We rent rehabilitation equipment to hospitals and nursing homes, and need a mobile, motor-driven leg cycle for patients who cannot leave their bed.
Units change site every few weeks, travel by van and are handled by people in a hurry.

1. We will take 300 machines a year, at a works cost of 3,000 euros each or less.
2. The cranks must turn both ways at 5 to 60 r/min, drive the legs with 12 N m and hold back a pedalling patient with 20 N m.
3. It must carry 300 N of leg weight, on the feet or on leg supports (150 N a side), at its farthest setting without tipping.
4. Mattress tops stand 550 to 750 mm above the floor. Height must be set under power with the legs in place.
5. Our beds leave 210 mm free underneath. The middle between the feet can lie 380 mm in from the bed's side.
6. It must serve a patient from either side of the bed, and pass a doorway of 1,100 mm.
7. It may weigh 85 kg at most. One carer must be able to wheel it, and park it with one foot so that a push from any side does not move it.
8. Supply is 220 V, 50 Hz, 250 VA at most, through our standard C13 leads. IEC 60601-1 applies.
9. The carer and the lying patient must each be able to stop all motion.
10. It is wiped with disinfectant daily, and meets spills and bedding lint.
11. Our depot must be able to change covers and worn parts with hand tools.
12. The maker is a tube and sheet-metal fabricator with a small machine shop. Tooling may cost 30,000 euros in all, and its fitters do no filing or scraping to fit.

# The design

**What the legs do to a long arm**

The worst case is 300 N on the leg supports with everything pulled out. The supports then hang 192 + 150 + 570 × cos 4° = 911 mm from the boom's pivot. That is 273 N m, and the drive's own weight adds about 80. I size the frame for 355 N m. The second case is all 300 N on one foot, 203 mm from the boom's middle plane.

**Reaching over the bed**

| Choice | Option | Verdict |
|---|---|---|
| Layout | Drive unit laid on the mattress | About 16 kg to lift to 750 mm each session: out |
| | Column with a fixed boom | Points at the patient's head from one side only: out |
| | Column beside the bed, cross arm over it, boom on a swivel below | Turning the boom 180° changes sides: chosen |
| Height | Gas spring | Balanced when empty, it is 300 N out once the legs are in: out |
| | Self-locking 24 V actuator | Chosen |
| Motor | Across, between the cranks | 190 mm long even without its right-angle stage, with 146 mm between the cranks: out |
| | Along the boom, inside its sliding tube | Chosen |
| Reduction | Worm gear | The patient could not turn it: out |
| | Planetary gearbox and belt | Turns back freely: chosen |

The base legs run under the bed, 820 mm apart. The castor hoods are the highest parts there, at 190.5 mm.

**Three telescopes from one kit**

Column, cross arm and boom each slide a 70 mm square tube in an 80 mm one, both with 3 mm walls. All three share their pads and clamp knob, and nearly the same collar. Shims of 0.5 mm under the pads suit each measured bore, so nobody files.

- **Reach tube.** At full reach its slots lie in the boom's mouth. There 293 N m on 10.5 cm³ gives 28 MPa. Stiffness and play matter more than strength.
- **Swivel pin, 30 mm, S355.** 355 N m / 2.65 cm³ = 134 MPa. A 20 mm pin would see 450 MPa and yield.

**Force and torque at each axis**

- **Crank.** The gearbox gives 4.2 N m, and × 62/20 that is 13 N m, or 12 after guessed losses. The ratio is 16 × 3.1 = 49.6, so 6,000 r/min allows 121 at the crank. Braking with 20 N m at 60 r/min returns 126 W before losses; the 5.6 ohm resistor takes 28²/5.6 = 140 W.
- **Crank bearings, 6004, 39 mm apart.** 300 N on one foot loads the nearer with 300 × 222.5/39 = 1.7 kN, against a static rating of about 5.
- **Pedal bearings, 6001, 16 mm apart.** The outer one sees 300 × 97/16 = 1.8 kN, or 2.2 with 200 N of pedalling square to it, against about 2.4. This is the tightest bearing, with under a tenth in hand, so a larger pair must replace it. The spindle's 12.4 mm neck sees 41 N m / 0.187 cm³ = 219 MPa, reversing at each turn; its fatigue life is to be worked out.
- **Lift.** About 37 kg of moving parts plus the legs is 660 N. Friction may add 510 N by estimate. The actuator pushes 2,500 N.
- **Cross slide.** The boom twists the arm too hard for a push by hand, so a hand wheel turns a Tr12 × 6 screw.
- **Reach.** It moves by hand and is clamped by a knob.
- **Swivel.** Braking puts 20/0.1 = 200 N on a pedal, hence 41 N m of yaw. A screw with a 60° cone takes it in a V notch at radius 50 mm, as 0.8 kN, without play.
- **Guide tilt.** 300 N × 0.57 m = 170 N m, or 12.2 kN on an 8 mm pin at radius 14 mm. In double shear that is 121 MPa, so the pin is hardened stainless.

**Holding foot and calf**

Each foot shell sits on a bent aluminium guard that turns on the pedal. A knob clamps the calf rod to the guard over 72°, and the cuff has three settings. Elastic cords over the guide carry the calf. A rope with a stop keeps it from sinking until the knee is driven straight.

**Parking with one foot**

One pedal swings down four linked rubber feet, and a hook latches it. The hook's land is an arc about its own pivot, so load cannot open it.

**Making 300 a year**

An injection tool for the 344 × 335 mm column cover alone could use up the tooling money. Covers are therefore vacuum-formed with 4° of draft. Injection moulds are bought only for the small slide pieces; the pads alone number 7,200 a year.

| Pieces | Material | Process | What it asks |
|---|---|---|---|
| Base legs, column, boom | S235 and S355 tube | Sawn, drilled, welded, powder-coated | Bearing seats bored after welding |
| Mast, cross arm, reach tube | Stainless 304 tube | Sawn, drilled, polished; the last two slotted | Bare surface that slides and wipes clean |
| Head, lugs, trays, lock levers | S235, galvanised DX51D | Laser, brake | Constant thickness |
| Crank shaft, spindles | 42CrMo4 | Turned, milled; shaft seats ground | Square ends for the cranks |
| Cranks | 6061-T6 | Milled, broached | A slit and pinch screw take up play |
| Leg guide | 6061-T6 | Sawn, coped, TIG welded | Low stress at the softened seams |
| Covers, hoods, foot shells | ABS, V0 grade for the column cover | Vacuum-formed | Draft, rounded edges |
| Collars, pads | Acetal | Moulded | Thin, even walls |

**Bought parts and cables**

Castors, actuator, gearmotor, belt, bearings, medical power supply, touch panel and stop switches are bought. The mains inlet is a C14 with a fuse in each lead.

A spiral lead, 12 turns in 540 mm, follows the lift. The motor's cable rolls in a 27 mm bend inside the boom as the reach moves. From the column cover to the boom it hangs in an open loop.

**Assembly and depot work**

1. Weld and coat the base; fit castors and foot lock.
2. Pin the actuator, lower the column over it and bolt it down.
3. Slide in the mast with its shimmed pads; fit trays, screen and stop buttons.
4. Add cross arm, then boom.
5. Build the drive on the bench, slide it into the tube and screw it.
6. Fit covers, boots and guide, then close the column cover.

With the mains lead unplugged, the rear cover comes off without undoing any wiring, because the inlet stays on its tray. Holes in that tray let a key reach the front cover's screws.

**Check against the brief**

The changes asked for below are not yet in the model that follows. All of them hold up its release.

| Need | Verdict |
|---|---|
| 1 Cost | Not costed. Formed covers, stock tube and the shared slide kit serve it |
| 2 Speed, 12 N m | Top speed met, 121 r/min against 60. 12 N m not shown: 13 leaves 8% for guessed losses, to be measured, and a stronger motor fitted if it falls short; smoothness at 5 r/min to be tested |
| 2 Braking, 20 N m | Missed: the gearbox sees 6.5 N m, above its 4.2 rating. One rated for at least 6.5 must replace it and be tested, and may be longer |
| 3 300 N | Strength holds in the reach tube, 28 MPa against about 210, and the swivel pin, 134 against 345; pedal bearings and spindles are open; welds and tipping to be tested, the latter estimated at about 450 N on the guide. All 300 N on one foot would turn a level crank: 30 N m against 20. The buyer must say whether one foot may bear it all; if so, the gearbox needs 30 / 3.1 = 9.7 N m and the brake 30 / 49.6 = 0.6 |
| 4 Mattress | Met: fully up, the boots' lowest point is about 810 mm, even toe-down, and fully down 510; a clamp knob is loosened first |
| 5 Under the bed | Met, 190.5 mm against 210 |
| 5 Inward reach | Met, 430 mm from the column cover against 380 |
| 6 Either side | Met: the boom turns 180° and locks at both ends |
| 6 Doorway | Met, 992 mm against 1,100, with castors turned out and the boom in line with the cross arm |
| 7 Mass | Specified estimate 65 kg; the 37 kg that move and about 36 of base and column give 73. Under 85 either way, to be weighed with the changes made. Whether one carer can wheel it is to be tested |
| 7 Parking | One pedal; grip to be tested |
| 8 Supply, IEC 60601-1 | C14 inlet fitted; at full load the 350 W power supply would draw 1.8 A, or 396 VA, over the limit. The controller therefore holds the 24 V draw to 8 A, or 192 W, which takes about 396 × 192 / 350 = 217 VA; 12 N m at 60 r/min takes 75 W at the crank. Working input power and safety to be tested |
| 9 Stops | Partly missed: both drives are cut by a button on the machine's head and one in the patient's hand, in series on two channels. The cranks have no holding brake, so how soon they come to rest is to be tested. A spring-applied brake on the motor must close with either channel and hold a patient who pedals with 20 N m, 20 / 49.6 = 0.4 N m, and a hand release must free a trapped leg. At the shortest reach only about 20 mm are free behind the motor; what brake and new gearbox need beyond that must come off the inner end of the reach |
| 10 Spills, lint | Foam seals and close hubs, but open 3 mm vents in the rear cover and 7 mm ones in the side of the screen's shell; to be tested, as must disinfectant on ABS, foam and straps |
| 11 Depot | Met for covers, straps and foam: M4 screws hold the calf straps, as rivets would have to be drilled out. Hook-and-loop tape holds the foam of foot and calf; glued, the foot's would be lost with each new foot shell or foot strap. The leg guide's sliding liner is glued in, and the screen's shell and bezel are glued together, so the guide with its liner, and the shell with its bezel, are each stocked as one spare. So are the castor hoods, the front cover and the near drive cover, each with the blocks glued inside it that take its screws, and each pedal hub with its pressed-in bearings. Not shown for the belt: its flanged motor pulley is glued on, and must be held by a screw instead |
| 12 Tooling | Not costed; formed covers and three small moulds serve it |
| 12 No filing | Met, by shims |

These weak spots stay open:

- At full height, a pull of about 150 N on the top pedal may tip the machine. The guide is no grab bar. With 300 N on the leg supports, which at full reach hang 0.47 m outside the parking feet, (450 − 300) × 0.47 / 1.19 = 59 N is enough, as the top pedal is 1.19 m up. A braked patient can pull with 200 N, so the parking pedal must swing its feet farther out along the bed, and fold them in for the doorway; how far is to be worked out for both loads together and tested.
- The lift's load cell reacts to 40 N, but pad friction makes that about 150 N at the pedals. A trapped leg would feel it, so the sensing must move out to the boom.
- The feet stand 406 mm apart. The buyer must be asked whether patients can pedal so wide.
- The open cable loop must be laid over the bed's edge and can snag. It must run up the column and along the cross arm instead, in spiral lengths where they slide, with slack at the swivel for the boom's half turn.

design.py (build123d, millimetres) builds the pieces and their assembly, and ends with product, the parts list, where each made piece names the folder of its shop programs. Its other words: bodies: what moves as one, the first standing still; joins: how the copies of a body hold; joints: a tree, each at 0 in the pose drawn; stops: copies that meet at the end of a range; loops: pins that close a linkage; couples: gears, screws, belts and cables; springs: their two ends; cables: drawn only; order: each copy with the way it comes from, and how far; show: about six seconds of the product at work; limbs: a latch, tab or flap that bends as part of its piece; carries: the load of its use; yearly: how many are made in a year; spec: the ratings, loads, sizes and flows of such a product; drives: what moves each axis; tools: tool points with their payload; unit: two parts of one bought reducer or screw. Part 1 of 6:

FILE: design.py
"""Bedside lower limb rehabilitation robot: a motor-driven leg cycle on a mobile lifting column.

Origin on the floor under the column. x runs along the boom towards the patient's head, -y along the cross arm, z up.
"""

import functools
import math

from build123d import *


X, Y, Z = Vector(1, 0, 0), Vector(0, 1, 0), Vector(0, 0, 1)
UP, DOWN = (Align.CENTER, Align.CENTER, Align.MIN), (Align.CENTER, Align.CENTER, Align.MAX)
SIDES = (1, -1)
PITCH = {3: 0.5, 4: 0.7, 5: 0.8, 6: 1, 8: 1.25, 10: 1.5, 12: 1.75}
CLEAR = {3: 3.4, 4: 4.5, 5: 5.5, 6: 6.6, 8: 9, 10: 11}
WALL, DRAFT, SEAM, GLUE_LINE, SKIN, SLOPE_SKIN = 2.5, 4, 0.25, 0.1, 0.12, 0.4  # all formed covers; SKIN: what the free side of a flat or sloping wall may stand proud

# Base
LEG_X, LEG_Y, LEG_LENGTH, BASE_Z, BASE_TUBE = 410, -215, 990, 85, 50
BASE_TOP, BASE_WALL, MEMBER_W = BASE_Z + BASE_TUBE / 2, 2.5, 60
CASTOR_Y, CASTOR_H, CASTOR_D, CASTOR_TRAIL = 605, 128, 100, 36  # from the leg's middle
ARM_T, ARM_W, ARM_START, ARM_KNEE, ARM_SLOPE = 10, 44, 415, 470, 20
HOOD_START, HOOD_RIM, HOOD_TILT, HOOD_L, HOOD_W, HOOD_POST = 362, 112, 7, 288, 68, 50
HOOD_SCREWS, BLOCK_D = (535, 570), 16  # from the leg's middle; blocks glued inside the covers take their screws
LOCK_Y, LOCK_HEX, LOCK_TURN, LOCK_SHORT, LOCK_OVER, LOCK_CRANK, LOCK_STOP = 465, 14, 32, 8, 1.5, 26, 22
LEVER_X, LEVER_T, LINK_T, LOCK_PEDAL_X, LOCK_NOSE, LOCK_EYE = 27, 8, 8, 51, 150, (0, -35)
TREAD_L, TREAD_W, TREAD_T, TREAD_X, PEDAL_TREAD, LATCH_TREAD = 50, 40, 5, 65, (-105, 62), (-87, 14)
LOCK_SHIM, LOCK_SHIMS = 1, 3  # none to six go on the long shaft's end, to suit the width of the welded frame
LATCH_AT, LATCH_R, LATCH_TURN, LATCH_STOP, LATCH_EYE, LATCH_BLOCK, LATCH_WASHER = (-145, -7.5), 42, 16, 32, (14, 12), 25, 1.5
BUFFER_H, BUFFER_TIP = 17, 12  # locked, the feet stand just short of upright, latched, and carry the machine: its weight squeezes each buffer from 24
PLATE_L, PLATE_W, PLATE_T, FOOT_BOLTS = 150, 116, 10, (120, 84)

OUTER, INNER, TUBE_WALL, TUBE_R, SLIDE_PLAY = 80, 70, 3, 6, 0.25
COLLAR_T, COLLAR_DEEP, COLLAR_TAB, COLLAR_SCREW, COLLAR_PITCH, COLLAR_DRAFT = 3, 20, 60, 10, 30, 0.55
PAD_L, PAD_W, PAD_OFF, PAD_AT, PEG_D, PEG_PITCH = 30, 10, 24, 17, 6, 16
SHIM_T = 0.5  # none, one or two go under the pads and beside the drive's tongue, to suit the measured bore
PAD_T = (OUTER - INNER) / 2 - TUBE_WALL - SLIDE_PLAY - SHIM_T
BOSS_D, BOSS_L, BOSS_FOOT, KNOB_STUD = 16, 14, 48, 20

# Column and lift
COLUMN_FOOT, COLUMN_TOP, LIFT_KNOB_Z, MAST_SCREW_Z = BASE_TOP + 2 * PLATE_T, 795, 752, 855
LIFT_DOWN, LIFT_UP, MAST_FOOT, MAST_TOP = 35, 265, 205, 1008  # fully up, pads and collar stand 308 apart, and the mast sinks by its weight; fully down, the head stays 29 over the roller
PIN_LOW, PIN_HIGH, LUG_Y = 146, 975, 9  # the actuator's pins
ACTUATOR_EYE, LUG_FLOAT, CELL_D, CELL_SPIGOT = 22, 1, 16, 6  # the lower eye stands on a load cell, and its bolt floats in the lugs
ROLLER_D, ROLLER_L, ROLLER_Z, BRACKET_W, BRACKET_T, BRACKET_DEEP, BRACKET_LOW = 28, 53, 819, 60, 3, 25, -56
ROLLER_Y = -(INNER + ROLLER_D) / 2
ROLLER_AXLE_Y = ROLLER_Y + 0.1  # nearer the mast by the roller's play, so that the roller bears before the collar

# Teardrop cover and what it hides
COVER_Z, COVER_W, COVER_SHOULDER, COVER_H, COVER_CROWN = 66, 344, 125, 335, 150
COVER_GAP, COVER_LEAN, TRAY_T, COVER_POST = 12, 5, 2, 40
COVER_FACE = OUTER / 2 + TRAY_T + COVER_POST + WALL
COVER_BLOCKS = [(s * x, z) for x, z in ((126, 160), (48, 350)) for s in SIDES]  # of the front cover
COVER_SCREWS = [(s * x, z) for x, z in ((126, 182), (58, 334)) for s in SIDES]  # of the rear cover
TRAY_SCREWS = [(s * 12, z) for z in (280, 345) for s in SIDES]  # they end flush, between the tracks of the mast's pads
TRIM_T, TRIM_X, TRIM_TOP, TRIM_SCREW, GLAND_Z = 1.5, 167, 394, (179, 12), 145
SEAL_T, SEAL_FITTED, SEAL_W, SEAL_Z, RIM_SEAL = 2, 1.2, 9, 390, (6, 3)  # foam tape round the column and along the trims keeps spills out
VENT_W, VENT_PITCH, VENT_ROWS, VENTS = 3, 10, 4, ((85, 108.5, 70), (-85, 108.5, 70), (58, 267.5, 50))  # air inlets of the rear cover: x, lowest z and length
SUPPLY_Z, SUPPLY_SIZE, SUPPLY_HOLES, INLET_Z, INLET_HOLES, INLET_PLAY = 201, (215, 115, 30), (150, 50), 312, 40, 0.6
EARTH_STUDS, TRIM_STUD_Z, MAINS_D, MAINS_CLIPS, MAINS_Y = ((62, 290), (-116, 152), (116, 152)), 124, 3, (28, 100), 65  # the mains earth has the first stud, each trim one of the others
BOARD_Z, BOARD_L, BOARD_W, BOARD_T, BOARD_HOLES, BOARD_POST = 205, 170, 110, 1.6, (160, 100), 8
PLUG_SETBACK, PLUG_REACH, POWER_PITCH, SIGNAL_PITCH, SIGNAL_POLES = 3, 15.3, 5.08, 2.5, {"J5": 6, "J6": 4, "J7": 8, "J9": 2, "J10": 3, "J11": 2}
BOARD_PLUGS = {"J1": (78, 36), "J2": (78, 6), "J4": (78, -22), "J5": (52, -48), "J3": (0, 48), "J6": (-24, 48), "J7": (-50, 48), "J9": (76, -39.5), "J10": (-66, 37), "J11": (66, -39.5)}
SINK_X, SINK_Z, SINK_W, SINK_L, SINK_FLOOR = 67, 293, 50, 100, 7  # a finned tunnel beside the column carries the brake resistor
FAN_T, FAN_BORE, FAN_HOLES, GRILLE_PITCH = 20, 47, (40, 40), 6  # the fan on its end blows out through the rear cover
RESISTOR_Y, RESISTOR_HOLES, RESISTOR_FOOT, THERMAL_Y = -12, 30, 2, 22
LOOM_D, LOOM_TRAY, LOOM_COLUMN, CLIP_LIFT, MAINS_LIFT = 25, (-62, 296), (-17, 150), 5.8, 6.7  # the cables enter the column under the mast's lowest place
COIL_R, COIL_Z, COIL_PITCH, COIL_TURNS = 22, 350, 45, 12  # 1740 of cable in 540 of height

# Head, handles and screen
HEAD_LOW, HEAD_TOP, HEAD_BACK, HEAD_NOSE, HEAD_T, HEAD_RETURN = 897, 1060, 55, -178, 3, 22
HEAD_BROW, HEAD_CHIN, BACK_T, BACK_SCREW, STOP_Z, FLOOR_PLAY = -32, -77, 2, (28, 14), 1021, 0.5
HAND_SOCKET, HAND_CLIP, HAND_CLIP_SCREWS, HAND_CLIP_T, HAND_STOP_D = (34, 1028), (-45, 988), 10, 2.5, 28  # the patient's stop switch plugs in, and parks, on the right cheek
HANDLE_Y, HANDLE_Z, HANDLE_X, HANDLE_BACK, HANDLE_DROP = 5, 940, 215, 130, 142
HANDLE_D, HANDLE_WALL, HANDLE_BENDS, GRIP_D = 22, 2, (60, 35), 32
POST_D, POST_FLATS, POST_H, POST_SPIGOT, POST_STOP, TILT_Z, TILT_STOP = 50, 38, 29, 16, 19.5, 1080, 11.5
SCREEN_AT, SCREEN_LEAN, SCREEN_TILT, SCREEN_SWIVEL = (0, -10, 1205), 15, 15, 90
SCREEN_W, SCREEN_H, SCREEN_R, BEZEL_T, SHELL_DEEP, CHIN = 280, 205, 14, 6, 30, (76, 16)
GLASS, DISPLAY, DISPLAY_Y, POWER_KEY, POWER_KEY_D, VESA, EAR_T = (262, 185, 2), (217, 136), 3, (-72, -80), 10, 75, 4
NYLON_8, NYLON_16, POST_SPRING, TILT_SPRING, STOP_PIN = 1.6, 3, 1.25, 4.8, 6  # washers, disc springs as fitted, and stop pins

# Cross arm, swivel and boom
CROSS_Z, SLEEVE_END, CROSS_END, CROSS_ROOT, CROSS_KNOB_Y = 962, -307, -455, -74, -262
CROSS_IN, CROSS_OUT = 35, 115
LEAD_X, LEAD_DROP, LEAD_D, LEAD, LEAD_JOURNAL, LEAD_NUT, LEAD_NUT_SCREWS, WHEEL_D, WHEEL_SPACER = 19, 8, 12, 6, 10, 100, 32, 80, 20  # a hand wheel behind the head winds the arm in and out
BOOM_Y, BOOM_Z, BOOM_BACK, BOOM_FRONT, REACH_KNOB_X = -400, 860, -210, 140, 127
BLOCK_L, BLOCK_T, SWIVEL_D, SWIVEL_BUSH, SWIVEL_STOP, SWIVEL_TURN = 108, 15, 30, 34, 26, 180
SEAT_D, SEAT_T, SEAT_SPIGOT, BUSH_FLANGE, CAP_D, CAP_T, CAP_PCD = 64, 9, 42, 2, 70, 12, 18
DOG_D, DOG_TIP, DOG_SEAT, DOG_ANGLE, DOG_THREAD, DOG_PITCH, DOG_TAPPED = 12, 6, 12.5, 60, 14, 1.5, 22  # the swivel's lock stands on the boom's far side
DOG_BAR, DOG_FOOT, DOG_END, SWIVEL_SHIM = (40, 20), -34, -56, 1
LOCK_THREAD, LOCK_STUD, LOCK_SPIGOT, LOCK_BOSS_D, LOCK_BOSS_L, SWIVEL_STOP_D = 10, 40, 26, 40, 12, 8
BOOM_SOCKET_X, BOOM_SCREW_AT = -120, (95, -24)
REACH, REACH_BACK, REACH_FRONT = 150, -200, 236
LOOP_X, LOOP_Y, LOOP_R = 10, 24, 27  # the motor's lead rolls in a loop along the reach tube's far wall, ahead of the swivel pin
MOTOR_PLUG_SIZE, MOTOR_PLUG_AT = (34, 26, 10), (45, 15)  # from the reach tube's rear end and its axis
NOSE_L, NOSE_W = 24, 75  # the reach's collar has a nose, which covers the tube's slots at full reach

# Drive head, in the boom's frame
CRANK_X, CRANK_Z, CRANK_R, CRANK_Y, CRANK_T, CRANK_W, SQUARE = 375, -38, 100, 73, 17, 36, 14
CRANK_TAIL, CRANK_SLIT, PINCH_AT, PINCH_SEAT = 24, 1.5, -15, (11, 6.5)  # each crank is slit through a corner of its square, and pinched on it by an M6 screw
SQUARE_END, SQUARE_PLAY = CRANK_Y + CRANK_T - 0.5, 0.1  # any crank slips on any shaft, and its pinch screw takes up the play
DRIVE_T, DRIVE_POST, MOTOR_L = 6, 35, 216  # the covers stand 3.5 off the pulleys
DRIVE_OUT = INNER / 2 - TUBE_WALL - SHIM_T
DRIVE_IN = DRIVE_OUT - DRIVE_T
DRIVE_FACE = DRIVE_OUT + DRIVE_POST + WALL
DRIVE_OUTLINE = [(188, 16, 28), (188, -24, 28), (CRANK_X, -34.5, 78.5)]
DRIVE_BLOCKS, DRIVE_SCREWS = [(246, -40), (298, -60)], [(246, 5), (272, -46), (332, 8)]  # near cover, far cover
NOSE_POST, NOSE_POST_Y = 40, 12  # a standoff on the bearing housing holds the nose of each cover
TONGUE_SCREWS = [(x, s * 20) for x in (174, 200, 226) for s in SIDES]
HOUSING_D, HOUSING_PCD, SHAFT_D, BEARING_D, BEARING_W = 70, 58, 20, 42, 12  # 6004
BELT_PITCH, BELT_W, BELT_TEETH, SMALL_TEETH, LARGE_TEETH = 5, 25, 85, 20, 62
PULLEY_Y, PULLEY_W, MOTOR_SHAFT, MOTOR_SCREWS, INDEX_R, HUB_D = 34, 29, 14, 40, 42, 27
SMALL_R, LARGE_R = (n * BELT_PITCH / 2 / math.pi for n in (SMALL_TEETH, LARGE_TEETH))
BELT_SPAN = 100
for _ in range(20):  # the centre distance at which the stock belt is taut
    BELT_SLANT = math.asin((SMALL_R - LARGE_R) / BELT_SPAN)
    BELT_SPAN = (BELT_TEETH * BELT_PITCH - SMALL_R * (math.pi + 2 * BELT_SLANT) - LARGE_R * (math.pi - 2 * BELT_SLANT)) / 2 / math.cos(BELT_SLANT)
MOTOR_X = CRANK_X - math.sqrt(BELT_SPAN**2 - CRANK_Z**2)

# Pedals: distances from the boom's middle plane
SPINDLE_Y = CRANK_Y + CRANK_T
ROD_T, ROD_PIVOT, PEDAL_HUB_Y, PEDAL_HUB_L, PEDAL_HUB_D, PEDAL_PCD = 6, 50, 102, 27, 55, 39
PEDAL_THREAD, PEDAL_PITCH = 14.29, 1.27  # 9/16 x 20 to ISO 6695, left-handed for the left foot; set with thread lock, as the crank also runs backward
GUARD_Y, GUARD_T, GUARD_L, SOLE_Z = PEDAL_HUB_Y + PEDAL_HUB_L, 5, 240, -90
ROD_Y = GUARD_Y - ROD_T
FOOT_Y, FOOT_W, FOOT_TOE, FOOT_HEEL, FOOT_DEEP, FOOT_SLOPE, FOOT_SCREWS = 203, 136, -158, 122, 42, 8, 72
ROD_ANGLE, CLEAT_AT, CUFF_AT, CUFF_SCREWS = 28, 238, 195, 25
CLEAT_ANGLE, CLEAT_L, CLEAT_HOLES, CLEAT_FLOOR, CLEAT_ROPE = 60, 48, 27, 4, 11.5  # the cleat on the rod's tip points at the reel
INSOLE, INSOLE_T, INSOLE_GROOVE = (236, 96, 46), 6, 1.7  # a plate under the liner clamps the straps, and sinks the screws
ANKLE_R, ANKLE_AT, ANKLE_TURN = 60, -20, 72  # a knob clamps the calf rod to the foot shell, over a range of 72 degrees
CUFF_R, CUFF_T, CUFF_L, CUFF_LEG, CUFF_SCREW_Z, CUFF_STRAP = 70, 3, 90, 36, 10, (24, 28)
CUFF_CORNER, LINER_T, STRAP_T, STRAP_W, STRAP_KNEE, STRAP_SIDE = 12, 6, 2, 40, 8, 55
FOOT_STRAPS = {"foot": -80, "instep": -20}  # from the spindle; the ankle rises behind them
STRAPS = {"foot": (58, 60, 25, 34), "instep": (84, 45, 45, 38), "calf": (67, 61, 22, 38)}  # as closed: height and radius of the crown, slope, and reach past the middle

# Leg guide
GUIDE_X, GUIDE_Z, GUIDE_POST, GUIDE_RISE, GUIDE_TILT = 192, 925, 150, 4, 60
GUIDE_HUB_D, GUIDE_HUB_L, GUIDE_EAR_T, GUIDE_STOP = 40, 47, 6, 14
EAR_LOCKS, HUB_LOCKS = (180, 0), (180, 120, -30)  # the lock pin finds a pair of these holes at 0, 30 and 60 degrees of tilt
BAR_D, BAR_L, COPE, GUIDE_ARM, GUIDE_KNOB, ANCHOR_AT, REEL_AT = 40, 150, 16, 425, 370, 405, 470
STEM_D, STEM_START, GUIDE_OUT, GUIDE_STEP, GUIDE_LINER, ANCHOR_D = 20, 220, 100, 25, 100, 32
STEM_KEY, STEM_KEY_AT, STEM_KEY_FLOOR = (6, 40), 349, 6  # DIN 6885 A 6 x 6 x 40: it keeps the head from rolling
CORD_D, CORD_Y, PULLEY_R, REEL_R, REEL_L = 6, 83, 17.5, 21, 43
REEL_AXLE, REEL_PLAY, REEL_BUSH_D, REEL_BUSH_L, REEL_FLANGE = 40, 0.4, 12, 10, 1  # each reel turns to and fro with the crank, on two flanged plastic bushes
CORD_STOP_T, FERRULE_D, FERRULE_L, FERRULE_AT = 15, 13, 24, (210, 295)  # where elastic and rope meet, on the near and the far side


# ---------------------------------------------------------------- features that many pieces share

def polar(radius, degrees):
    return radius * math.cos(math.radians(degrees)), radius * math.sin(math.radians(degrees))


def grid(size):
    return [(a * size[0] / 2, b * size[1] / 2) for a in SIDES for b in SIDES]


def place(at, up=Z, along=None):
    """A location whose z axis is up and whose x axis is along."""
    return Plane(at, x_dir=along, z_dir=up).location


def hole(at, way, d, depth, **finish):
    return dict(at=tuple(at), along=tuple(way), d=d, depth=depth, **finish)


def tapped(at, way, size, depth, pitch=None):
    """A hole with a thread of that depth, drilled three pitches deeper."""
    step = pitch or PITCH[size]
    return hole(at, way, round((size - step) * 10 + 0.01) / 10, depth + 3 * step, tap=size, tap_depth=depth, **({"pitch": pitch} if pitch else {}))


def drill(holes):
    for h in holes:
        with Locations(place(h["at"], h["along"])):
            Cylinder(h.get("ream", h["d"]) / 2, h["depth"], align=UP, mode=Mode.SUBTRACT)
            if "tap" in h:
                Cylinder(h["tap"] / 2, h["tap_depth"], align=UP, mode=Mode.SUBTRACT)
            if "countersink" in h:
                Cone(h["countersink"] / 2, 0, h["countersink"] / 2, align=UP, mode=Mode.SUBTRACT)


def over(h, grip=0):
    """Where a screw's head bears, if it holds a thickness grip over the hole."""
    return place(Vector(h["at"]) - Vector(h["along"]) * grip, -Vector(h["along"]))


def box(w, h, wall=TUBE_WALL, r=TUBE_R):
    return dict(type="box", w=w, h=h, wall=wall, r=r)


def length_of(section, axis, start, end):
    return {"section": section, "axis": axis, "from": start, "to": end}


def saw(bar):
    """Adds a length of stock."""
    s, plane = bar["section"], {"X": Plane.YZ, "Y": Plane.ZX, "Z": Plane.XY}[bar["axis"]]
    with BuildSketch(plane.offset(bar["from"])) as section:
        if s["type"] == "box":
            RectangleRounded(s["w"], s["h"], s["r"])
            RectangleRounded(s["w"] - 2 * s["wall"], s["h"] - 2 * s["wall"], s["r"] - s["wall"], mode=Mode.SUBTRACT)
        elif s["type"] == "rect":
            Rectangle(s["w"], s["h"])
        elif s["type"] == "hex":
            RegularPolygon(s["af"] / 2, 6, major_radius=False)
        else:
            Circle(s["d"] / 2)
            if "wall" in s:
                Circle(s["d"] / 2 - s["wall"], mode=Mode.SUBTRACT)
    extrude(section.sketch, bar["to"] - bar["from"], dir=plane.z_dir)


def stepped(steps, start=0, edge=0.5, bore=False):
    """Points (diameter, z) of a shaft or bore from (diameter, length) steps; its outside corners are chamfered."""
    points, z, way = [], start, -1 if bore else 1
    for k, (d, length) in enumerate(steps):
        before, after = (way * (d - steps[n][0]) if 0 <= n < len(steps) else 99 for n in (k - 1, k + 1))
        points += [(d - way * 2 * edge, z), (d, z + edge)] if before > 3 * edge else [(d, z)]
        z += length
        points += [(d, z - edge), (d - way * 2 * edge, z)] if after > 3 * edge else [(d, z)]
    return points


def turn(outside, inside=None, grooves=()):
    """Adds a body turned about z. A groove is (root diameter, z, width)."""
    inside = inside or [(0, outside[0][1]), (0, outside[-1][1])]
    with BuildSketch(Plane.XZ) as half:
        Polygon(*[(d / 2, z) for d, z in outside + inside[::-1]], align=None)
        for d, z, width in grooves:
            with Locations((d / 2, z)):
                Rectangle(50, width, align=Align.MIN, mode=Mode.SUBTRACT)
    revolve(half.sketch, Axis.Z)


def wrapped(circles):
    """The face that a string stretched round these circles (x, y, r), taken anticlockwise, encloses."""
    runs = []
    for (x0, y0, r0), (x1, y1, r1) in zip(circles, circles[1:] + circles[:1]):
        out = math.degrees(math.atan2(y1 - y0, x1 - x0) - math.acos((r0 - r1) / math.hypot(x1 - x0, y1 - y0)))
        runs.append((Vector(x0, y0) + Vector(polar(r0, out)), Vector(x1, y1) + Vector(polar(r1, out)), out))
    edges = []
    for (a, b, out), (c, _, on), (x, y, r) in zip(runs, runs[1:] + runs[:1], circles[1:] + circles[:1]):
        edges += [Edge.make_line(a, b), Edge.make_three_point_arc(b, Vector(x, y) + Vector(polar(r, out + (on - out) % 360 / 2)), c)]
    return Face(Wire(edges))


def arc_slot(radius, start, end, width):
    """A slot about the origin for a pin that stops at both angles."""
    short = math.degrees(0.2 / radius)
    with BuildSketch() as slot:
        SlotArc(Edge.make_circle(radius, start_angle=start + short, end_angle=end - short), width + 0.4)
    return slot.sketch


def rounded_path(points, radii):
    """A run of straights with a radius at each corner."""
    points, edges = [Vector(p) for p in points], []
    start = points[0]
    for before, corner, after, r in zip(points, points[1:], points[2:], radii):
        a, b = (before - corner).normalized(), (after - corner).normalized()
        half = math.radians(a.get_angle(b)) / 2
        first, last = (corner + v * r / math.tan(half) for v in (a, b))
        edges += [Edge.make_line(start, first), Edge.make_three_point_arc(first, corner + (a + b).normalized() * (r / math.sin(half) - r), last)]
        start = last
    return Wire(edges + [Edge.make_line(start, points[-1])])


def bent(points, radii, t):
    """Section of bent sheet, from the points of its middle line and the inside radius of each bend."""
    points = [Vector(p) for p in points]
    ways = [(b - a).normalized() for a, b in zip(points, points[1:])]
    lefts = [Z.cross(w) for w in ways]
    mitres = [lefts[0], *((a + b) / (1 + a.dot(b)) for a, b in zip(lefts, lefts[1:])), lefts[-1]]
    turns = [math.copysign(1, a.cross(b).Z) for a, b in zip(ways, ways[1:])]
    faces = [rounded_path([p + m * s * t / 2 for p, m in zip(points, mitres)], [r + t * (s != k) for r, k in zip(radii, turns)]) for s in SIDES]
    ends = [Edge.make_line(points[k] + mitres[k] * t / 2, points[k] - mitres[k] * t / 2) for k in (0, -1)]
    return Face(Wire([*faces[0].edges(), *faces[1].edges(), *ends]))


def dome(outline, crown, edge, inset=0, skirt=0):
    """Solid of a formed cover over its rim (z = 0): drafted walls, a crown whose side view is given, and rounded edges.

    inset gives the room inside; skirt carries the walls on below the rim, for the forming tool."""
    lean = math.radians(DRAFT)
    grow = skirt * math.tan(lean) - inset / math.cos(lean)
    rim = Face(outline.outer_wire().offset_2d(grow)) if grow else outline
    side = Face(crown.outer_wire().offset_2d(-inset)) if inset else crown
    with BuildPart() as body:
        extrude(Pos(0, 0, -skirt) * rim, crown.bounding_box().max.Y + skirt, dir=Z, taper=DRAFT)
        extrude(Plane.YZ * side, 600, both=True, mode=Mode.INTERSECT)
        top = [e for f in body.faces() if f.normal_at().Z > 0.3 for e in f.edges()]
        fillet([e for e in top if sum(e.is_same(o) for o in top) == 1], edge - inset)
    return body.part


def crown_of(points, radii=()):
    """Side view (y, z) of a cover's crown, closed far below its rim."""
    top = rounded_path(points, radii)
    a, b = Vector(points[0]), Vector(points[-1])
    corners = [b, Vector(b.X, -150), Vector(a.X, -150), a]
    return Face(Wire([*top.edges(), *(Edge.make_line(p, q) for p, q in zip(corners, corners[1:]))]))


def formed(form, seam=0):
    """Adds the shell of a formed cover; its rim is trimmed short by the seam."""
    add(form())
    add(form(WALL, 1), mode=Mode.SUBTRACT)
    if seam:
        split(bisect_by=Plane.XY.offset(seam))


def moved_holes(location, holes):
    return [dict(h, at=tuple((location * Pos(h["at"])).position), along=tuple((Rot(location.orientation) * Pos(h["along"])).position)) for h in holes]


def corner(size):
    """From a square tube's axis to the crest of its corner."""
    return size / math.sqrt(2) - TUBE_R * (math.sqrt(2) - 1)


def corner_hole(on_axis, out):
    return hole(Vector(on_axis) + out * corner(OUTER), -out, BOSS_D, 14)


def collar_holes(mouth, out, across):
    return [tapped(Vector(mouth) - out * COLLAR_SCREW + across * a * OUTER / 2 + out.cross(across) * b * COLLAR_PITCH / 2, -across * a, 6, 5) for a in SIDES for b in SIDES]


def pad_faces(end, inward):
    """The four faces of an inner tube, near its hidden end."""
    frame = Plane(Vector(end) + inward * PAD_AT, z_dir=inward)
    return [place(frame.origin + out * s * INNER / 2, out * s, inward) for out in (frame.x_dir, frame.y_dir) for s in SIDES]


def pad_places(faces):
    return [face * Pos(0, s * PAD_OFF) for face in faces for s in SIDES]


def peg_holes(faces):
    return [h for pad in pad_places(faces) for h in moved_holes(pad, [hole((s * PEG_PITCH / 2, 0, 0), -Z, PEG_D, 5) for s in SIDES])]


# ---------------------------------------------------------------- base

LEG = length_of(box(BASE_TUBE, BASE_TUBE, BASE_WALL, 5), "Y", -LEG_LENGTH / 2, LEG_LENGTH / 2)
LEG_HOLES = [hole((a * BASE_TUBE / 2, b * LOCK_Y, 0), -X * a, 20, 10) for a in SIDES for b in SIDES]
LEG_HOLES += [hole((a * BASE_TUBE / 2, LOCK_Y - LOCK_STOP, 0), -X * a, d, 7) for a, d in zip(SIDES, (8.1, CLEAR[6]))]  # the foot lock's stop bears in both walls


def make_leg():
    with BuildPart() as leg:
        saw(LEG)
        drill(LEG_HOLES)
    return leg.part


MEMBER = length_of(box(MEMBER_W, BASE_TUBE, BASE_WALL, 5), "X", BASE_TUBE / 2 - LEG_X, LEG_X - BASE_TUBE / 2)
MEMBER_HOLES = [tapped((a * TRIM_SCREW[0], b * TRIM_SCREW[1], BASE_TUBE / 2), -Z, 4, 5) for a in SIDES for b in SIDES]


def make_cross_member():
    with BuildPart() as member:
        saw(MEMBER)
        drill(MEMBER_HOLES)
    return member.part


SEAT_HOLES = [tapped((x, y, PLATE_T), -Z, 10, PLATE_T + 3) for x, y in grid(FOOT_BOLTS)]
CELL_HOLE = hole((0, 0, PLATE_T), -Z, CELL_SPIGOT + 0.1, PLATE_T + 3)


def column_seat_blank():
    with BuildPart() as plate:
        with BuildSketch():
            RectangleRounded(PLATE_L, PLATE_W, 12)
        extrude(amount=PLATE_T)
    return plate.part


def make_column_seat():
    with BuildPart() as seat:
        add(column_seat_blank())
        drill([*SEAT_HOLES, CELL_HOLE])
    return seat.part


def make_actuator_lug():
    with BuildPart() as lug:
        with BuildSketch():
            Circle(14)
            Rectangle(28, PIN_LOW - BASE_TOP - PLATE_T, align=(Align.CENTER, Align.MAX))
            SlotCenterToCenter(2 * LUG_FLOAT, 10.3, rotation=90, mode=Mode.SUBTRACT)
        extrude(amount=6)
    return lug.part


ARM_RISE = CASTOR_H - BASE_TOP
ARM_LINE = [(ARM_START, ARM_T / 2), (ARM_KNEE, ARM_T / 2), (ARM_KNEE + ARM_RISE / math.tan(math.radians(ARM_SLOPE)), ARM_RISE + ARM_T / 2), (CASTOR_Y + ARM_W / 2, ARM_RISE + ARM_T / 2)], [15, 15]
ARM_HOLES = [tapped((0, CASTOR_Y, ARM_RISE), Z, 12, ARM_T + 4)] + [hole((0, y, ARM_RISE), Z, 5, ARM_T + 3) for y in HOOD_SCREWS]


def castor_arm_blank():
    with BuildPart() as arm:
        extrude(Plane.YZ * bent(*ARM_LINE, ARM_T), ARM_W / 2, both=True)
        fillet(arm.edges().filter_by(Axis.Z).group_by(Axis.Y)[-1], 18)
    return arm.part


def make_castor_arm():
    with BuildPart() as arm:
        add(castor_arm_blank())
        drill(ARM_HOLES)
    return arm.part


HOOD = Pos(0, HOOD_START, HOOD_RIM) * Rot(HOOD_TILT, 0, 0)  # the hood's rim, from the leg's middle on the floor
HOOD_TOP = CASTOR_H + ARM_T + HOOD_POST + WALL


@functools.cache
def hood_form(inset=0, skirt=0):
    side = [(HOOD_START - 30, 128), (500, HOOD_TOP), (592, HOOD_TOP), (HOOD_START + HOOD_L + 30, 172)]
    side = [tuple((HOOD.inverse() * Pos(0, y, z)).position)[1:] for y, z in side]
    with BuildSketch() as plan:
        RectangleRounded(HOOD_W, HOOD_L, 28, align=(Align.CENTER, Align.MIN))
    return dome(plan.face(), crown_of(side, [150, 130]), 18, inset, skirt)


def make_castor_hood():
    with BuildPart() as hood:
        formed(hood_form)
    return hood.part


BLOCK_HOLE = tapped((0, 0, 0), Z, 4, 12)


def block_bar(length):
    return length_of(dict(type="round", d=BLOCK_D), "Z", 0, length)


def make_mounting_block(length):
    with BuildPart() as block:
        saw(block_bar(length))
        drill([BLOCK_HOLE])
    return block.part


LOCK_END, PEDAL_END = LEVER_X + LEVER_T, LOCK_PEDAL_X + LEVER_T
LOCK_SHAFT = length_of(dict(type="hex", af=LOCK_HEX), "X", -LEG_X - PEDAL_END, LEG_X + LOCK_END + LOCK_SHIMS * LOCK_SHIM)
LOCK_STUB = length_of(dict(type="hex", af=LOCK_HEX), "X", -LEVER_X + 0.4, LOCK_END)
LOCK_LINK = length_of(dict(type="rect", w=15, h=LINK_T), "Y", -LOCK_Y - 12, LOCK_Y + 12)
LINK_HOLES = [hole((LINK_T / 2, s * LOCK_Y, 0), -X, 8.1, LINK_T + 4) for s in SIDES]


def end_holes(bar):
    return [tapped((bar["from"], 0, 0), X, 6, 13), tapped((bar["to"], 0, 0), -X, 6, 13)]


def make_lock_shaft():
    with BuildPart() as shaft:
        saw(LOCK_SHAFT)
        drill(end_holes(LOCK_SHAFT))
    return shaft.part


def make_lock_stub():
    with BuildPart() as stub:
        saw(LOCK_STUB)
        drill(end_holes(LOCK_STUB))
    return stub.part


def make_lock_link():
    with BuildPart() as link:
        saw(LOCK_LINK)
        drill(LINK_HOLES)
    return link.part


LOCK_BUSH = dict(outside=stepped([(19.8, 7), (28, 1.3)], -7, 0.3))
LOCK_BUSH_HEX = LOCK_HEX + 0.15


def make_lock_bush():
    with BuildPart() as bush:
        turn(**LOCK_BUSH)
        with BuildSketch():
            RegularPolygon(LOCK_BUSH_HEX / 2, 6, major_radius=False)
        extrude(amount=10, both=True, mode=Mode.SUBTRACT)
    return bush.part


LEVER_FOOT = (BASE_Z - polar(BUFFER_TIP / 2, LOCK_SHORT)[1]) / math.cos(math.radians(LOCK_SHORT)) - BUFFER_H
LINK_AT = polar(LOCK_CRANK, 90 + LOCK_TURN / 2)
LEVER_LINK_HOLE = tapped((*LINK_AT, LEVER_T), -Z, 6, LEVER_T + 2)
LEVER_FOOT_HOLE = tapped((*polar(LEVER_FOOT, -90 - LOCK_SHORT), LEVER_T / 2), Vector(polar(1, 90 - LOCK_SHORT)), 5, 11)
LOCK_TREAD = length_of(dict(type="rect", w=TREAD_T, h=TREAD_W), "X", -TREAD_L / 2, TREAD_L / 2)
LATCH_BAR = length_of(dict(type="rect", w=LATCH_BLOCK, h=LATCH_BLOCK), "X", -LATCH_STOP - 14, 14)
LATCH_HOLES = [tapped((x, 0, -LATCH_BLOCK / 2), Z, 8, 16) for x in (0, -LATCH_STOP)]


def make_lock_pedal():
    """Trodden down, it sets the four feet; its nose passes under the latch, which holds them against a push from any side."""
    x, y = PEDAL_TREAD
    with BuildSketch() as land:
        with Locations((x - TREAD_L / 2, 20)):
            Rectangle(30, y, align=(Align.MAX, Align.MIN))
        with Locations(LATCH_AT):
            Circle(LATCH_R - 0.1, mode=Mode.SUBTRACT)
    with BuildPart() as pedal:
        with BuildSketch():
            Polygon((0, -14), (0, 14), (x + TREAD_L / 2, y), (x - TREAD_L / 2, y), (-LOCK_NOSE, 36), (-LOCK_NOSE, 24), (10 - LOCK_NOSE, 22), align=None)
            add(land.sketch, mode=Mode.SUBTRACT)
            add(wrapped([(0, 0, 18), (*LOCK_EYE, 9)]))
            RegularPolygon(LOCK_HEX / 2 + 0.1, 6, major_radius=False, mode=Mode.SUBTRACT)
            with Locations(LOCK_EYE):
                Circle(3, mode=Mode.SUBTRACT)
        extrude(amount=LEVER_T)
    return pedal.part


def make_lock_latch():
    """The pedal's nose cams the hook aside; treading the tail frees it. The hook's land is an arc about the pivot, so no load can open it."""
    x, y = LATCH_TREAD
    with BuildSketch() as throat:
        Circle(LATCH_R)
        with Locations((-7, 20)):
            Rectangle(LATCH_R, LATCH_R, align=Align.MIN, mode=Mode.INTERSECT)
    with BuildPart() as latch:
        with BuildSketch():
            hook = [(4, 0), (4, LATCH_R + 3), (-10, LATCH_R + 26), (-24, LATCH_R + 26), (-26, 30)]
            Polygon(*hook, (x + TREAD_L / 2, y), (x - TREAD_L / 2, y), (x - TREAD_L / 2, 2), (-40, -13), (0, -13), align=None)
            add(throat.sketch, mode=Mode.SUBTRACT)
            add(wrapped([(0, 0, 13), (*LATCH_EYE, 9)]))
            Circle(5.1, mode=Mode.SUBTRACT)
            add(arc_slot(LATCH_STOP, 180 - LATCH_TURN, 180, 10), mode=Mode.SUBTRACT)
            with Locations(LATCH_EYE):
                Circle(3, mode=Mode.SUBTRACT)
        extrude(amount=LEVER_T)
    return latch.part


def make_lock_tread():
    with BuildPart() as tread:
        saw(LOCK_TREAD)
    return tread.part


def make_latch_block():
    with BuildPart() as block:
        saw(LATCH_BAR)
        drill(LATCH_HOLES)
    return block.part


def lock_lever_blank():
    with BuildPart() as lever:
        with BuildSketch():
            add(wrapped([(0, 0, 17), (*LINK_AT, 10), (*polar(LOCK_STOP, 180 - LOCK_OVER), 12), (*polar(LOCK_STOP, 180 + LOCK_TURN), 12)]))
            Rectangle(22, LEVER_FOOT, rotation=-LOCK_SHORT, align=(Align.CENTER, Align.MAX))
            RegularPolygon(LOCK_HEX / 2 + 0.1, 6, major_radius=False, mode=Mode.SUBTRACT)
            add(arc_slot(LOCK_STOP, 180 - LOCK_OVER, 180 + LOCK_TURN, 8), mode=Mode.SUBTRACT)
        extrude(amount=LEVER_T)
    return lever.part


def make_lock_lever():
    with BuildPart() as lever:
        add(lock_lever_blank())
        drill([LEVER_LINK_HOLE, LEVER_FOOT_HOLE])
    return lever.part


# ---------------------------------------------------------------- column

LIFT_CORNER = (Y - X).normalized()
COLUMN = length_of(box(OUTER, OUTER), "Z", COLUMN_FOOT, COLUMN_TOP)  # the pads' tracks in its bore and the roller's axle take PTFE grease; the mast is waxed
COLUMN_COLLAR = collar_holes((0, 0, COLUMN_TOP), Z, X)
COLUMN_TRAYS = [tapped((x, s * OUTER / 2, z), -Y * s, 4, 5) for s in SIDES for x, z in TRAY_SCREWS]
COLUMN_ACCESS = [hole((0, s * OUTER / 2, PIN_LOW), -Y * s, 22, 11) for s in SIDES]  # the actuator's lower bolt comes out through these
COLUMN_HOLES = [*COLUMN_COLLAR, *COLUMN_TRAYS, *COLUMN_ACCESS, corner_hole((0, 0, LIFT_KNOB_Z), LIFT_CORNER), hole((-OUTER / 2, *LOOM_COLUMN), X, LOOM_D, 12)]


def make_column():
    with BuildPart() as column:
        saw(COLUMN)
        drill(COLUMN_HOLES)
    return column.part


def make_column_foot():
    with BuildPart() as foot:
        with BuildSketch():
            RectangleRounded(PLATE_L, PLATE_W, 12)
            RectangleRounded(INNER, INNER, 8, mode=Mode.SUBTRACT)
            with Locations(*grid(FOOT_BOLTS)):
                Circle(CLEAR[10] / 2, mode=Mode.SUBTRACT)
        extrude(amount=PLATE_T)
    return foot.part


KNOB_BOSS = dict(outside=stepped([(BOSS_D - 0.2, BOSS_L)]))
KNOB_BOSS_HOLE = tapped((0, 0, BOSS_L), -Z, 8, BOSS_L + 3)


def make_knob_boss():
    with BuildPart() as boss:
        turn(**KNOB_BOSS)
        drill([KNOB_BOSS_HOLE])
    return boss.part


BRACKET_HOLES = [hole((s * BRACKET_W / 2, ROLLER_AXLE_Y, 0), -X * s, 7.8, 8, ream=8) for s in SIDES]  # reamed in line after welding, in a jig that sits in the column's bore
BRACKET_LINE = [(s * (BRACKET_W - BRACKET_T) / 2, -OUTER / 2 - out * (BRACKET_DEEP - BRACKET_T / 2)) for s, out in ((-1, 0), (-1, 1), (1, 1), (1, 0))], [BRACKET_T] * 2


def roller_bracket_blank():
    with BuildPart() as bracket:
        extrude(Pos(0, 0, BRACKET_LOW) * bent(*BRACKET_LINE, BRACKET_T), 10 - BRACKET_LOW, dir=Z)
        with Locations((0, 7 - OUTER / 2 - BRACKET_DEEP, -18)):
            Box(OUTER, 12, 40, align=(Align.CENTER, Align.MAX, Align.MIN), mode=Mode.SUBTRACT)
        fillet(bracket.edges().filter_by(Axis.X).group_by(Axis.Z)[-1], 6)
    return bracket.part


def make_roller_bracket():
    with BuildPart() as bracket:
        add(roller_bracket_blank())
        drill(BRACKET_HOLES)
    return bracket.part


ROLLER = dict(outside=stepped([(ROLLER_D, ROLLER_L)], -ROLLER_L / 2, 1))
ROLLER_BORE = hole((0, 0, ROLLER_L / 2), -Z, 8.2, ROLLER_L + 4)


def make_guide_roller():
    with BuildPart() as roller:
        turn(**ROLLER)
        drill([ROLLER_BORE])
    return roller.part


COLLAR_HOLES = [hole((a * (OUTER / 2 - TUBE_WALL), b * COLLAR_PITCH / 2, -COLLAR_SCREW), -X * a, 6.3, 5) for a in SIDES for b in SIDES]


def collar_bore():
    """Closest at the tube's mouth, where the load bears."""
    with BuildPart(mode=Mode.PRIVATE) as bore:
        with BuildSketch(Plane.XY.offset(COLLAR_T)):
            RectangleRounded(INNER + 2 * SLIDE_PLAY, INNER + 2 * SLIDE_PLAY, TUBE_R)
        extrude(amount=-COLLAR_T - COLLAR_DEEP, taper=-COLLAR_DRAFT)
    return bore.part


def guide_collar_blank():
    with BuildPart() as collar:
        with BuildSketch():
            RectangleRounded(OUTER, OUTER, TUBE_R)
        extrude(amount=COLLAR_T, taper=1)
        for turned in (0, 90):
            with BuildSketch():
                Rectangle(OUTER - 2 * TUBE_WALL, COLLAR_TAB, rotation=turned)
            extrude(amount=-COLLAR_DEEP, taper=COLLAR_DRAFT)
        add(collar_bore(), mode=Mode.SUBTRACT)
    return collar.part


def make_guide_collar():
    with BuildPart() as collar:
        add(guide_collar_blank())
        drill(COLLAR_HOLES)
    return collar.part


def reach_collar_blank():
    with BuildPart() as collar:
        add(guide_collar_blank())
        with BuildSketch(Plane.XY.offset(COLLAR_T)):
            RectangleRounded(NOSE_W, NOSE_W, TUBE_R + 2)
        extrude(amount=NOSE_L, taper=1)
        with BuildSketch(Plane.XY.offset(COLLAR_T)):
            RectangleRounded(INNER + 2 * SLIDE_PLAY, INNER + 2 * SLIDE_PLAY, TUBE_R)
        extrude(amount=NOSE_L, taper=-COLLAR_DRAFT, mode=Mode.SUBTRACT)
    return collar.part


def make_reach_collar():
    with BuildPart() as collar:
        add(reach_collar_blank())
        drill(COLLAR_HOLES)
    return collar.part


def make_slide_pad():
    """Its bevel leads it into the outer tube; its hollow pegs are pressed in."""
    with BuildPart() as pad:
        with BuildSketch():
            RectangleRounded(PAD_L, PAD_W, 3)
        extrude(amount=PAD_T, taper=30)
        with Locations(*[(s * PEG_PITCH / 2, 0) for s in SIDES]):
            Cone(PEG_D / 2 - 0.01, PEG_D / 2 + 0.05, 3.2, align=DOWN)
            Cylinder(1.75, 10, mode=Mode.SUBTRACT)
    return pad.part


def make_pad_shim():
    with BuildPart() as shim:
        with BuildSketch():
            RectangleRounded(PAD_L, PAD_W, 3)
            with Locations(*[(s * PEG_PITCH / 2, 0) for s in SIDES]):
                Circle(PEG_D / 2 + 0.15, mode=Mode.SUBTRACT)
        extrude(amount=SHIM_T)
    return shim.part


# ---------------------------------------------------------------- teardrop cover and electrics

COVER = Pos(0, -COVER_GAP, COVER_Z) * Rot(90 + COVER_LEAN, 0, 0)  # the front half's rim
COVER_HOLES = moved_holes(COVER.inverse(), [hole((x, -COVER_FACE, z), Y, 5, 6) for x, z in COVER_SCREWS])
INLET_SCREWS = [hole((s * INLET_HOLES / 2, INLET_Z, 0), Z, CLEAR[3], TRAY_T + 3, countersink=6.72) for s in SIDES]
GRILLE_ROWS = [(z, round(2 * math.sqrt((FAN_BORE / 2 + 1) ** 2 - z**2))) for z in range(-3 * GRILLE_PITCH, 4 * GRILLE_PITCH, GRILLE_PITCH)]  # height and length, over the fan
VENT_SLOTS = [(x, z + k * VENT_PITCH, length) for x, z, length in VENTS for k in range(VENT_ROWS)]
VENT_SLOTS += [(-SINK_X, SINK_Z + z, length) for z, length in GRILLE_ROWS]
INLET_CUT, COVER_NOTCH = (27.5, 47.5, 2), (MEMBER_W / 2 + 1, BASE_TOP + 2.5)  # IEC 60320 C14 with switch and two fuses


def cover_outline():
    with BuildSketch() as plan:
        half = [(COVER_W / 2, 0), (COVER_W / 2, COVER_SHOULDER), (COVER_CROWN / 2, COVER_H)]
        Polygon(*half, *[(-x, y) for x, y in half[::-1]], align=None)
        fillet(plan.vertices().group_by(Axis.Y)[1], 110)
        fillet(plan.vertices().group_by(Axis.Y)[0] + plan.vertices().group_by(Axis.Y)[-1], 34)
    return plan.face()


@functools.cache
def cover_form(inset=0, skirt=0):
    side = [tuple((COVER.inverse() * Pos(0, -COVER_FACE, z)).position)[1:] for z in (COVER_Z - 40, COVER_Z + COVER_H + 40)]
    return dome(cover_outline(), crown_of(side), 22, inset, skirt)


@functools.cache
def make_front_cover():
    with BuildPart() as cover:
        formed(cover_form)
        with Locations(COVER.inverse() * Pos(0, 0, COVER_NOTCH[1])):
            Box(2 * COVER_W, 2 * COVER_NOTCH[0], 100, align=DOWN, mode=Mode.SUBTRACT)
    return cover.part


def inlet_flange(play=0):
    with BuildSketch() as plan:
        RectangleRounded(31 + 2 * play, 51.5 + 2 * play, 2 + play)
        SlotOverall(50 + 2 * play, 11 + 2 * play)
    return plan.sketch


def make_rear_cover():  # it comes off and leaves the mains inlet wired on its tray
    with BuildPart() as cover:
        add(make_front_cover())
        with BuildSketch(Plane(COVER.inverse() * place((0, -COVER_FACE, 0), -Y, X))):
            with Locations((0, INLET_Z)):
                add(inlet_flange(INLET_PLAY))
            for x, z, length in VENT_SLOTS:
                with Locations((x, z)):
                    SlotOverall(length, VENT_W)
        extrude(amount=5, both=True, mode=Mode.SUBTRACT)
        drill(COVER_HOLES)
    return cover.part


TRIM_SIDE, TRIM_CROWN, TRIM_FOOT = TRIM_X - TRIM_T / 2, TRIM_TOP - TRIM_T / 2, BASE_TOP + TRIM_T / 2
TRIM_EDGE = [(25, BASE_TOP), (25, 125), (47, 370), (47, TRIM_TOP + 10)]
TRIM_LINE = [(OUTER / 2 - 10, TRIM_CROWN), (71, TRIM_CROWN), (TRIM_SIDE, 189), (TRIM_SIDE, TRIM_FOOT), (TRIM_SCREW[0] + 8, TRIM_FOOT)], [28, 100, TRIM_T]
TRIM_HOLES = [hole((TRIM_X, 0, GLAND_Z), -X, 16.25, 8)] + [hole((TRIM_SCREW[0], s * TRIM_SCREW[1], BASE_TOP), Z, CLEAR[4], 4) for s in SIDES]


def edge_trim_blank():
    """The blue band between the cover's halves; it widens upward with their gap."""
    with BuildPart() as trim:
        extrude(Plane.XZ * bent(*TRIM_LINE, TRIM_T), 60, both=True)
        with BuildSketch(Plane.YZ):
            Polygon(*TRIM_EDGE, *[(-y, z) for y, z in TRIM_EDGE[::-1]], align=None)
        extrude(amount=COVER_W, mode=Mode.INTERSECT)
        with BuildSketch():
            RectangleRounded(OUTER + 2 * SEAL_FITTED, OUTER + 2 * SEAL_FITTED, TUBE_R + SEAL_FITTED)
        extrude(amount=TRIM_TOP + 1, mode=Mode.SUBTRACT)
    return trim.part


def make_edge_trim():
    with BuildPart() as trim:
        add(edge_trim_blank())
        drill(TRIM_HOLES)
    return trim.part


BOARD_POSTS = [(x, BOARD_Z + z) for x, z in grid(BOARD_HOLES)]


def tray_outline():
    with BuildSketch() as plan:
        half = [(140, 143), (140, 195), (60, 365)]
        Polygon(*half, *[(-x, z) for x, z in half[::-1]], align=None)
        fillet(plan.vertices(), 8)
        with Locations(*TRAY_SCREWS):
            Circle(CLEAR[4] / 2, mode=Mode.SUBTRACT)
    return plan.sketch


def supply_tray_blank():
    with BuildPart() as tray:
        with BuildSketch():
            add(tray_outline())
            with Locations(*[(x, SUPPLY_Z + z) for x, z in grid(SUPPLY_HOLES)], *COVER_SCREWS, *EARTH_STUDS):
                Circle(CLEAR[4] / 2, mode=Mode.SUBTRACT)
            with Locations((SINK_W / 2 + 2 - SINK_X, SINK_Z)):
                RectangleRounded(2 * SINK_W, SINK_W + 4, 3, align=(Align.MAX, Align.CENTER), mode=Mode.SUBTRACT)  # the heat sink passes here
            with Locations(*COVER_BLOCKS):
                Circle(6, mode=Mode.SUBTRACT)  # a key reaches the front cover's screws
        extrude(amount=TRAY_T)
    return tray.part


def make_supply_tray():
    with BuildPart() as tray:
        add(supply_tray_blank())
        drill(INLET_SCREWS)
    return tray.part

def make_board_tray():
    with BuildPart() as tray:
        with BuildSketch():
            add(tray_outline())
            with Locations((SINK_X, SINK_Z)):
                RectangleRounded(SINK_W + 6, SINK_W + 6, 8)
                Circle(FAN_BORE / 2 - 0.5, mode=Mode.SUBTRACT)
                with Locations(*grid(FAN_HOLES)):
                    Circle(CLEAR[4] / 2, mode=Mode.SUBTRACT)
            with Locations(LOOM_TRAY):
                Circle(LOOM_D / 2, mode=Mode.SUBTRACT)
            with Locations(*BOARD_POSTS):
                Circle(CLEAR[3] / 2, mode=Mode.SUBTRACT)
            with Locations(*COVER_BLOCKS):
                Circle(2.5, mode=Mode.SUBTRACT)
        extrude(amount=TRAY_T)
    return tray.part


def make_control_board():
    with BuildPart() as board:
        with BuildSketch():
            Rectangle(BOARD_L, BOARD_W)
            with Locations(*grid(BOARD_HOLES)):
                Circle(1.6, mode=Mode.SUBTRACT)
        extrude(amount=BOARD_T)
    return board.part


# ---------------------------------------------------------------- mast and head

MAST = length_of(box(INNER, INNER), "Z", MAST_FOOT, MAST_TOP)
MAST_PADS = pad_faces((0, 0, MAST_FOOT), Z)
MAST_HOLES = peg_holes(MAST_PADS) + [h for s in SIDES for h in (hole((0, s * INNER / 2, PIN_HIGH), -Y * s, 10.1, 8), hole((s * INNER / 2, HANDLE_Y, HANDLE_Z), -X * s, HANDLE_D + 0.25, 11))]
MAST_SCREW = tapped((-INNER / 2, 0, MAST_SCREW_Z), X, 4, 5)
MAST_HOLES += [MAST_SCREW] + [hole((LEAD_X, s * INNER / 2, CROSS_Z - LEAD_DROP), -Y * s, 11.8, 9, ream=12) for s in SIDES]


def make_mast():
    with BuildPart() as mast:
        saw(MAST)
        drill(MAST_HOLES)
    return mast.part


CROSS_CORNER = (Z - X).normalized()
SLEEVE = length_of(box(OUTER, OUTER), "Y", SLEEVE_END, -INNER / 2)
SLEEVE_COLLAR = collar_holes((0, SLEEVE_END, 0), -Y, Z)
SLEEVE_STOP = tapped((0, CROSS_KNOB_Y, -OUTER / 2), Z, 6, 5)
SLEEVE_HOLES = [*SLEEVE_COLLAR, SLEEVE_STOP, corner_hole((0, CROSS_KNOB_Y, 0), CROSS_CORNER)]


def make_cross_sleeve():
    with BuildPart() as sleeve:
        saw(SLEEVE)
        drill(SLEEVE_HOLES)
    return sleeve.part


SLEEVE_TOP, SLEEVE_LOW, HEAD_SEAT = CROSS_Z + OUTER / 2, CROSS_Z - OUTER / 2, HEAD_BACK - BACK_T


def make_head_cheek():
    with BuildPart() as cheek:
        with BuildSketch() as side:
            Polygon((HEAD_BACK, HEAD_LOW), (HEAD_BACK, HEAD_TOP), (HEAD_BROW, HEAD_TOP), (HEAD_NOSE, SLEEVE_TOP + HEAD_T), (HEAD_NOSE, SLEEVE_LOW - HEAD_T), (HEAD_CHIN, HEAD_LOW), align=None)
            fillet(side.vertices(), 6)
            with Locations((HANDLE_Y, HANDLE_Z)):
                Circle(HANDLE_D / 2 + 0.15, mode=Mode.SUBTRACT)
        extrude(amount=HEAD_T)
    return cheek.part


HAND_CLIP_HOLES = [tapped((HAND_CLIP[0], HAND_CLIP[1] + s * HAND_CLIP_SCREWS / 2, HEAD_T), -Z, 4, HEAD_T + 2) for s in SIDES]


def right_cheek_blank():
    with BuildPart() as cheek:
        add(make_head_cheek())
        with Locations(HAND_SOCKET):
            Cylinder(16.4 / 2, HEAD_T, align=UP, mode=Mode.SUBTRACT)  # for an M12 socket to IEC 61076-2-101, M16 in the panel
    return cheek.part


def make_right_head_cheek():
    with BuildPart() as cheek:
        add(right_cheek_blank())
        drill(HAND_CLIP_HOLES)
    return cheek.part


def head_line(z, knee, nose, way):
    """Middle line of the strip that closes the head above (way 1) or below (way -1); its nose lies on the sleeve."""
    mid = z - way * HEAD_T / 2
    back = HEAD_SEAT - HEAD_T / 2
    return [(back, z - way * HEAD_RETURN), (back, mid), (knee + 0.3, mid), (HEAD_NOSE + 0.6, nose + way * HEAD_T / 2)], [HEAD_T] * 2


TOP_LINE, FLOOR_LINE = head_line(HEAD_TOP, HEAD_BROW, SLEEVE_TOP, 1), head_line(HEAD_LOW, HEAD_CHIN, SLEEVE_LOW, -1)
TOP_HOLES = [tapped((s * BACK_SCREW[0], HEAD_SEAT, HEAD_TOP - BACK_SCREW[1]), -Y, 4, 5) for s in SIDES]
LOW_HOLES = [tapped((s * BACK_SCREW[0], HEAD_SEAT, HEAD_LOW + BACK_SCREW[1]), -Y, 4, 5) for s in SIDES]


def head_top_blank():
    with BuildPart() as top:
        extrude(Plane.YZ * bent(*TOP_LINE, HEAD_T), OUTER / 2, both=True)
        with BuildSketch(Plane.XY.offset(HEAD_TOP)):
            Circle(POST_SPIGOT / 2 + 0.15)
            add(arc_slot(POST_STOP, 90 - SCREEN_SWIVEL, 90 + SCREEN_SWIVEL, STOP_PIN))
        extrude(amount=-HEAD_T, mode=Mode.SUBTRACT)
    return top.part


def make_head_top():
    with BuildPart() as top:
        add(head_top_blank())
        drill(TOP_HOLES)
    return top.part


def head_floor_blank():
    with BuildPart() as floor:
        extrude(Plane.YZ * bent(*FLOOR_LINE, HEAD_T), OUTER / 2, both=True)
        with BuildSketch(Plane.XY.offset(HEAD_LOW)):
            with Locations((0, FLOOR_PLAY)):  # it passes any mast within the tube's tolerance, and is then pushed against its front and welded all round
                RectangleRounded(INNER + 2 * FLOOR_PLAY, INNER + 2 * FLOOR_PLAY, TUBE_R / 2)
        extrude(amount=HEAD_T, mode=Mode.SUBTRACT)
    return floor.part


def make_head_floor():
    with BuildPart() as floor:
        add(head_floor_blank())
        drill(LOW_HOLES)
    return floor.part
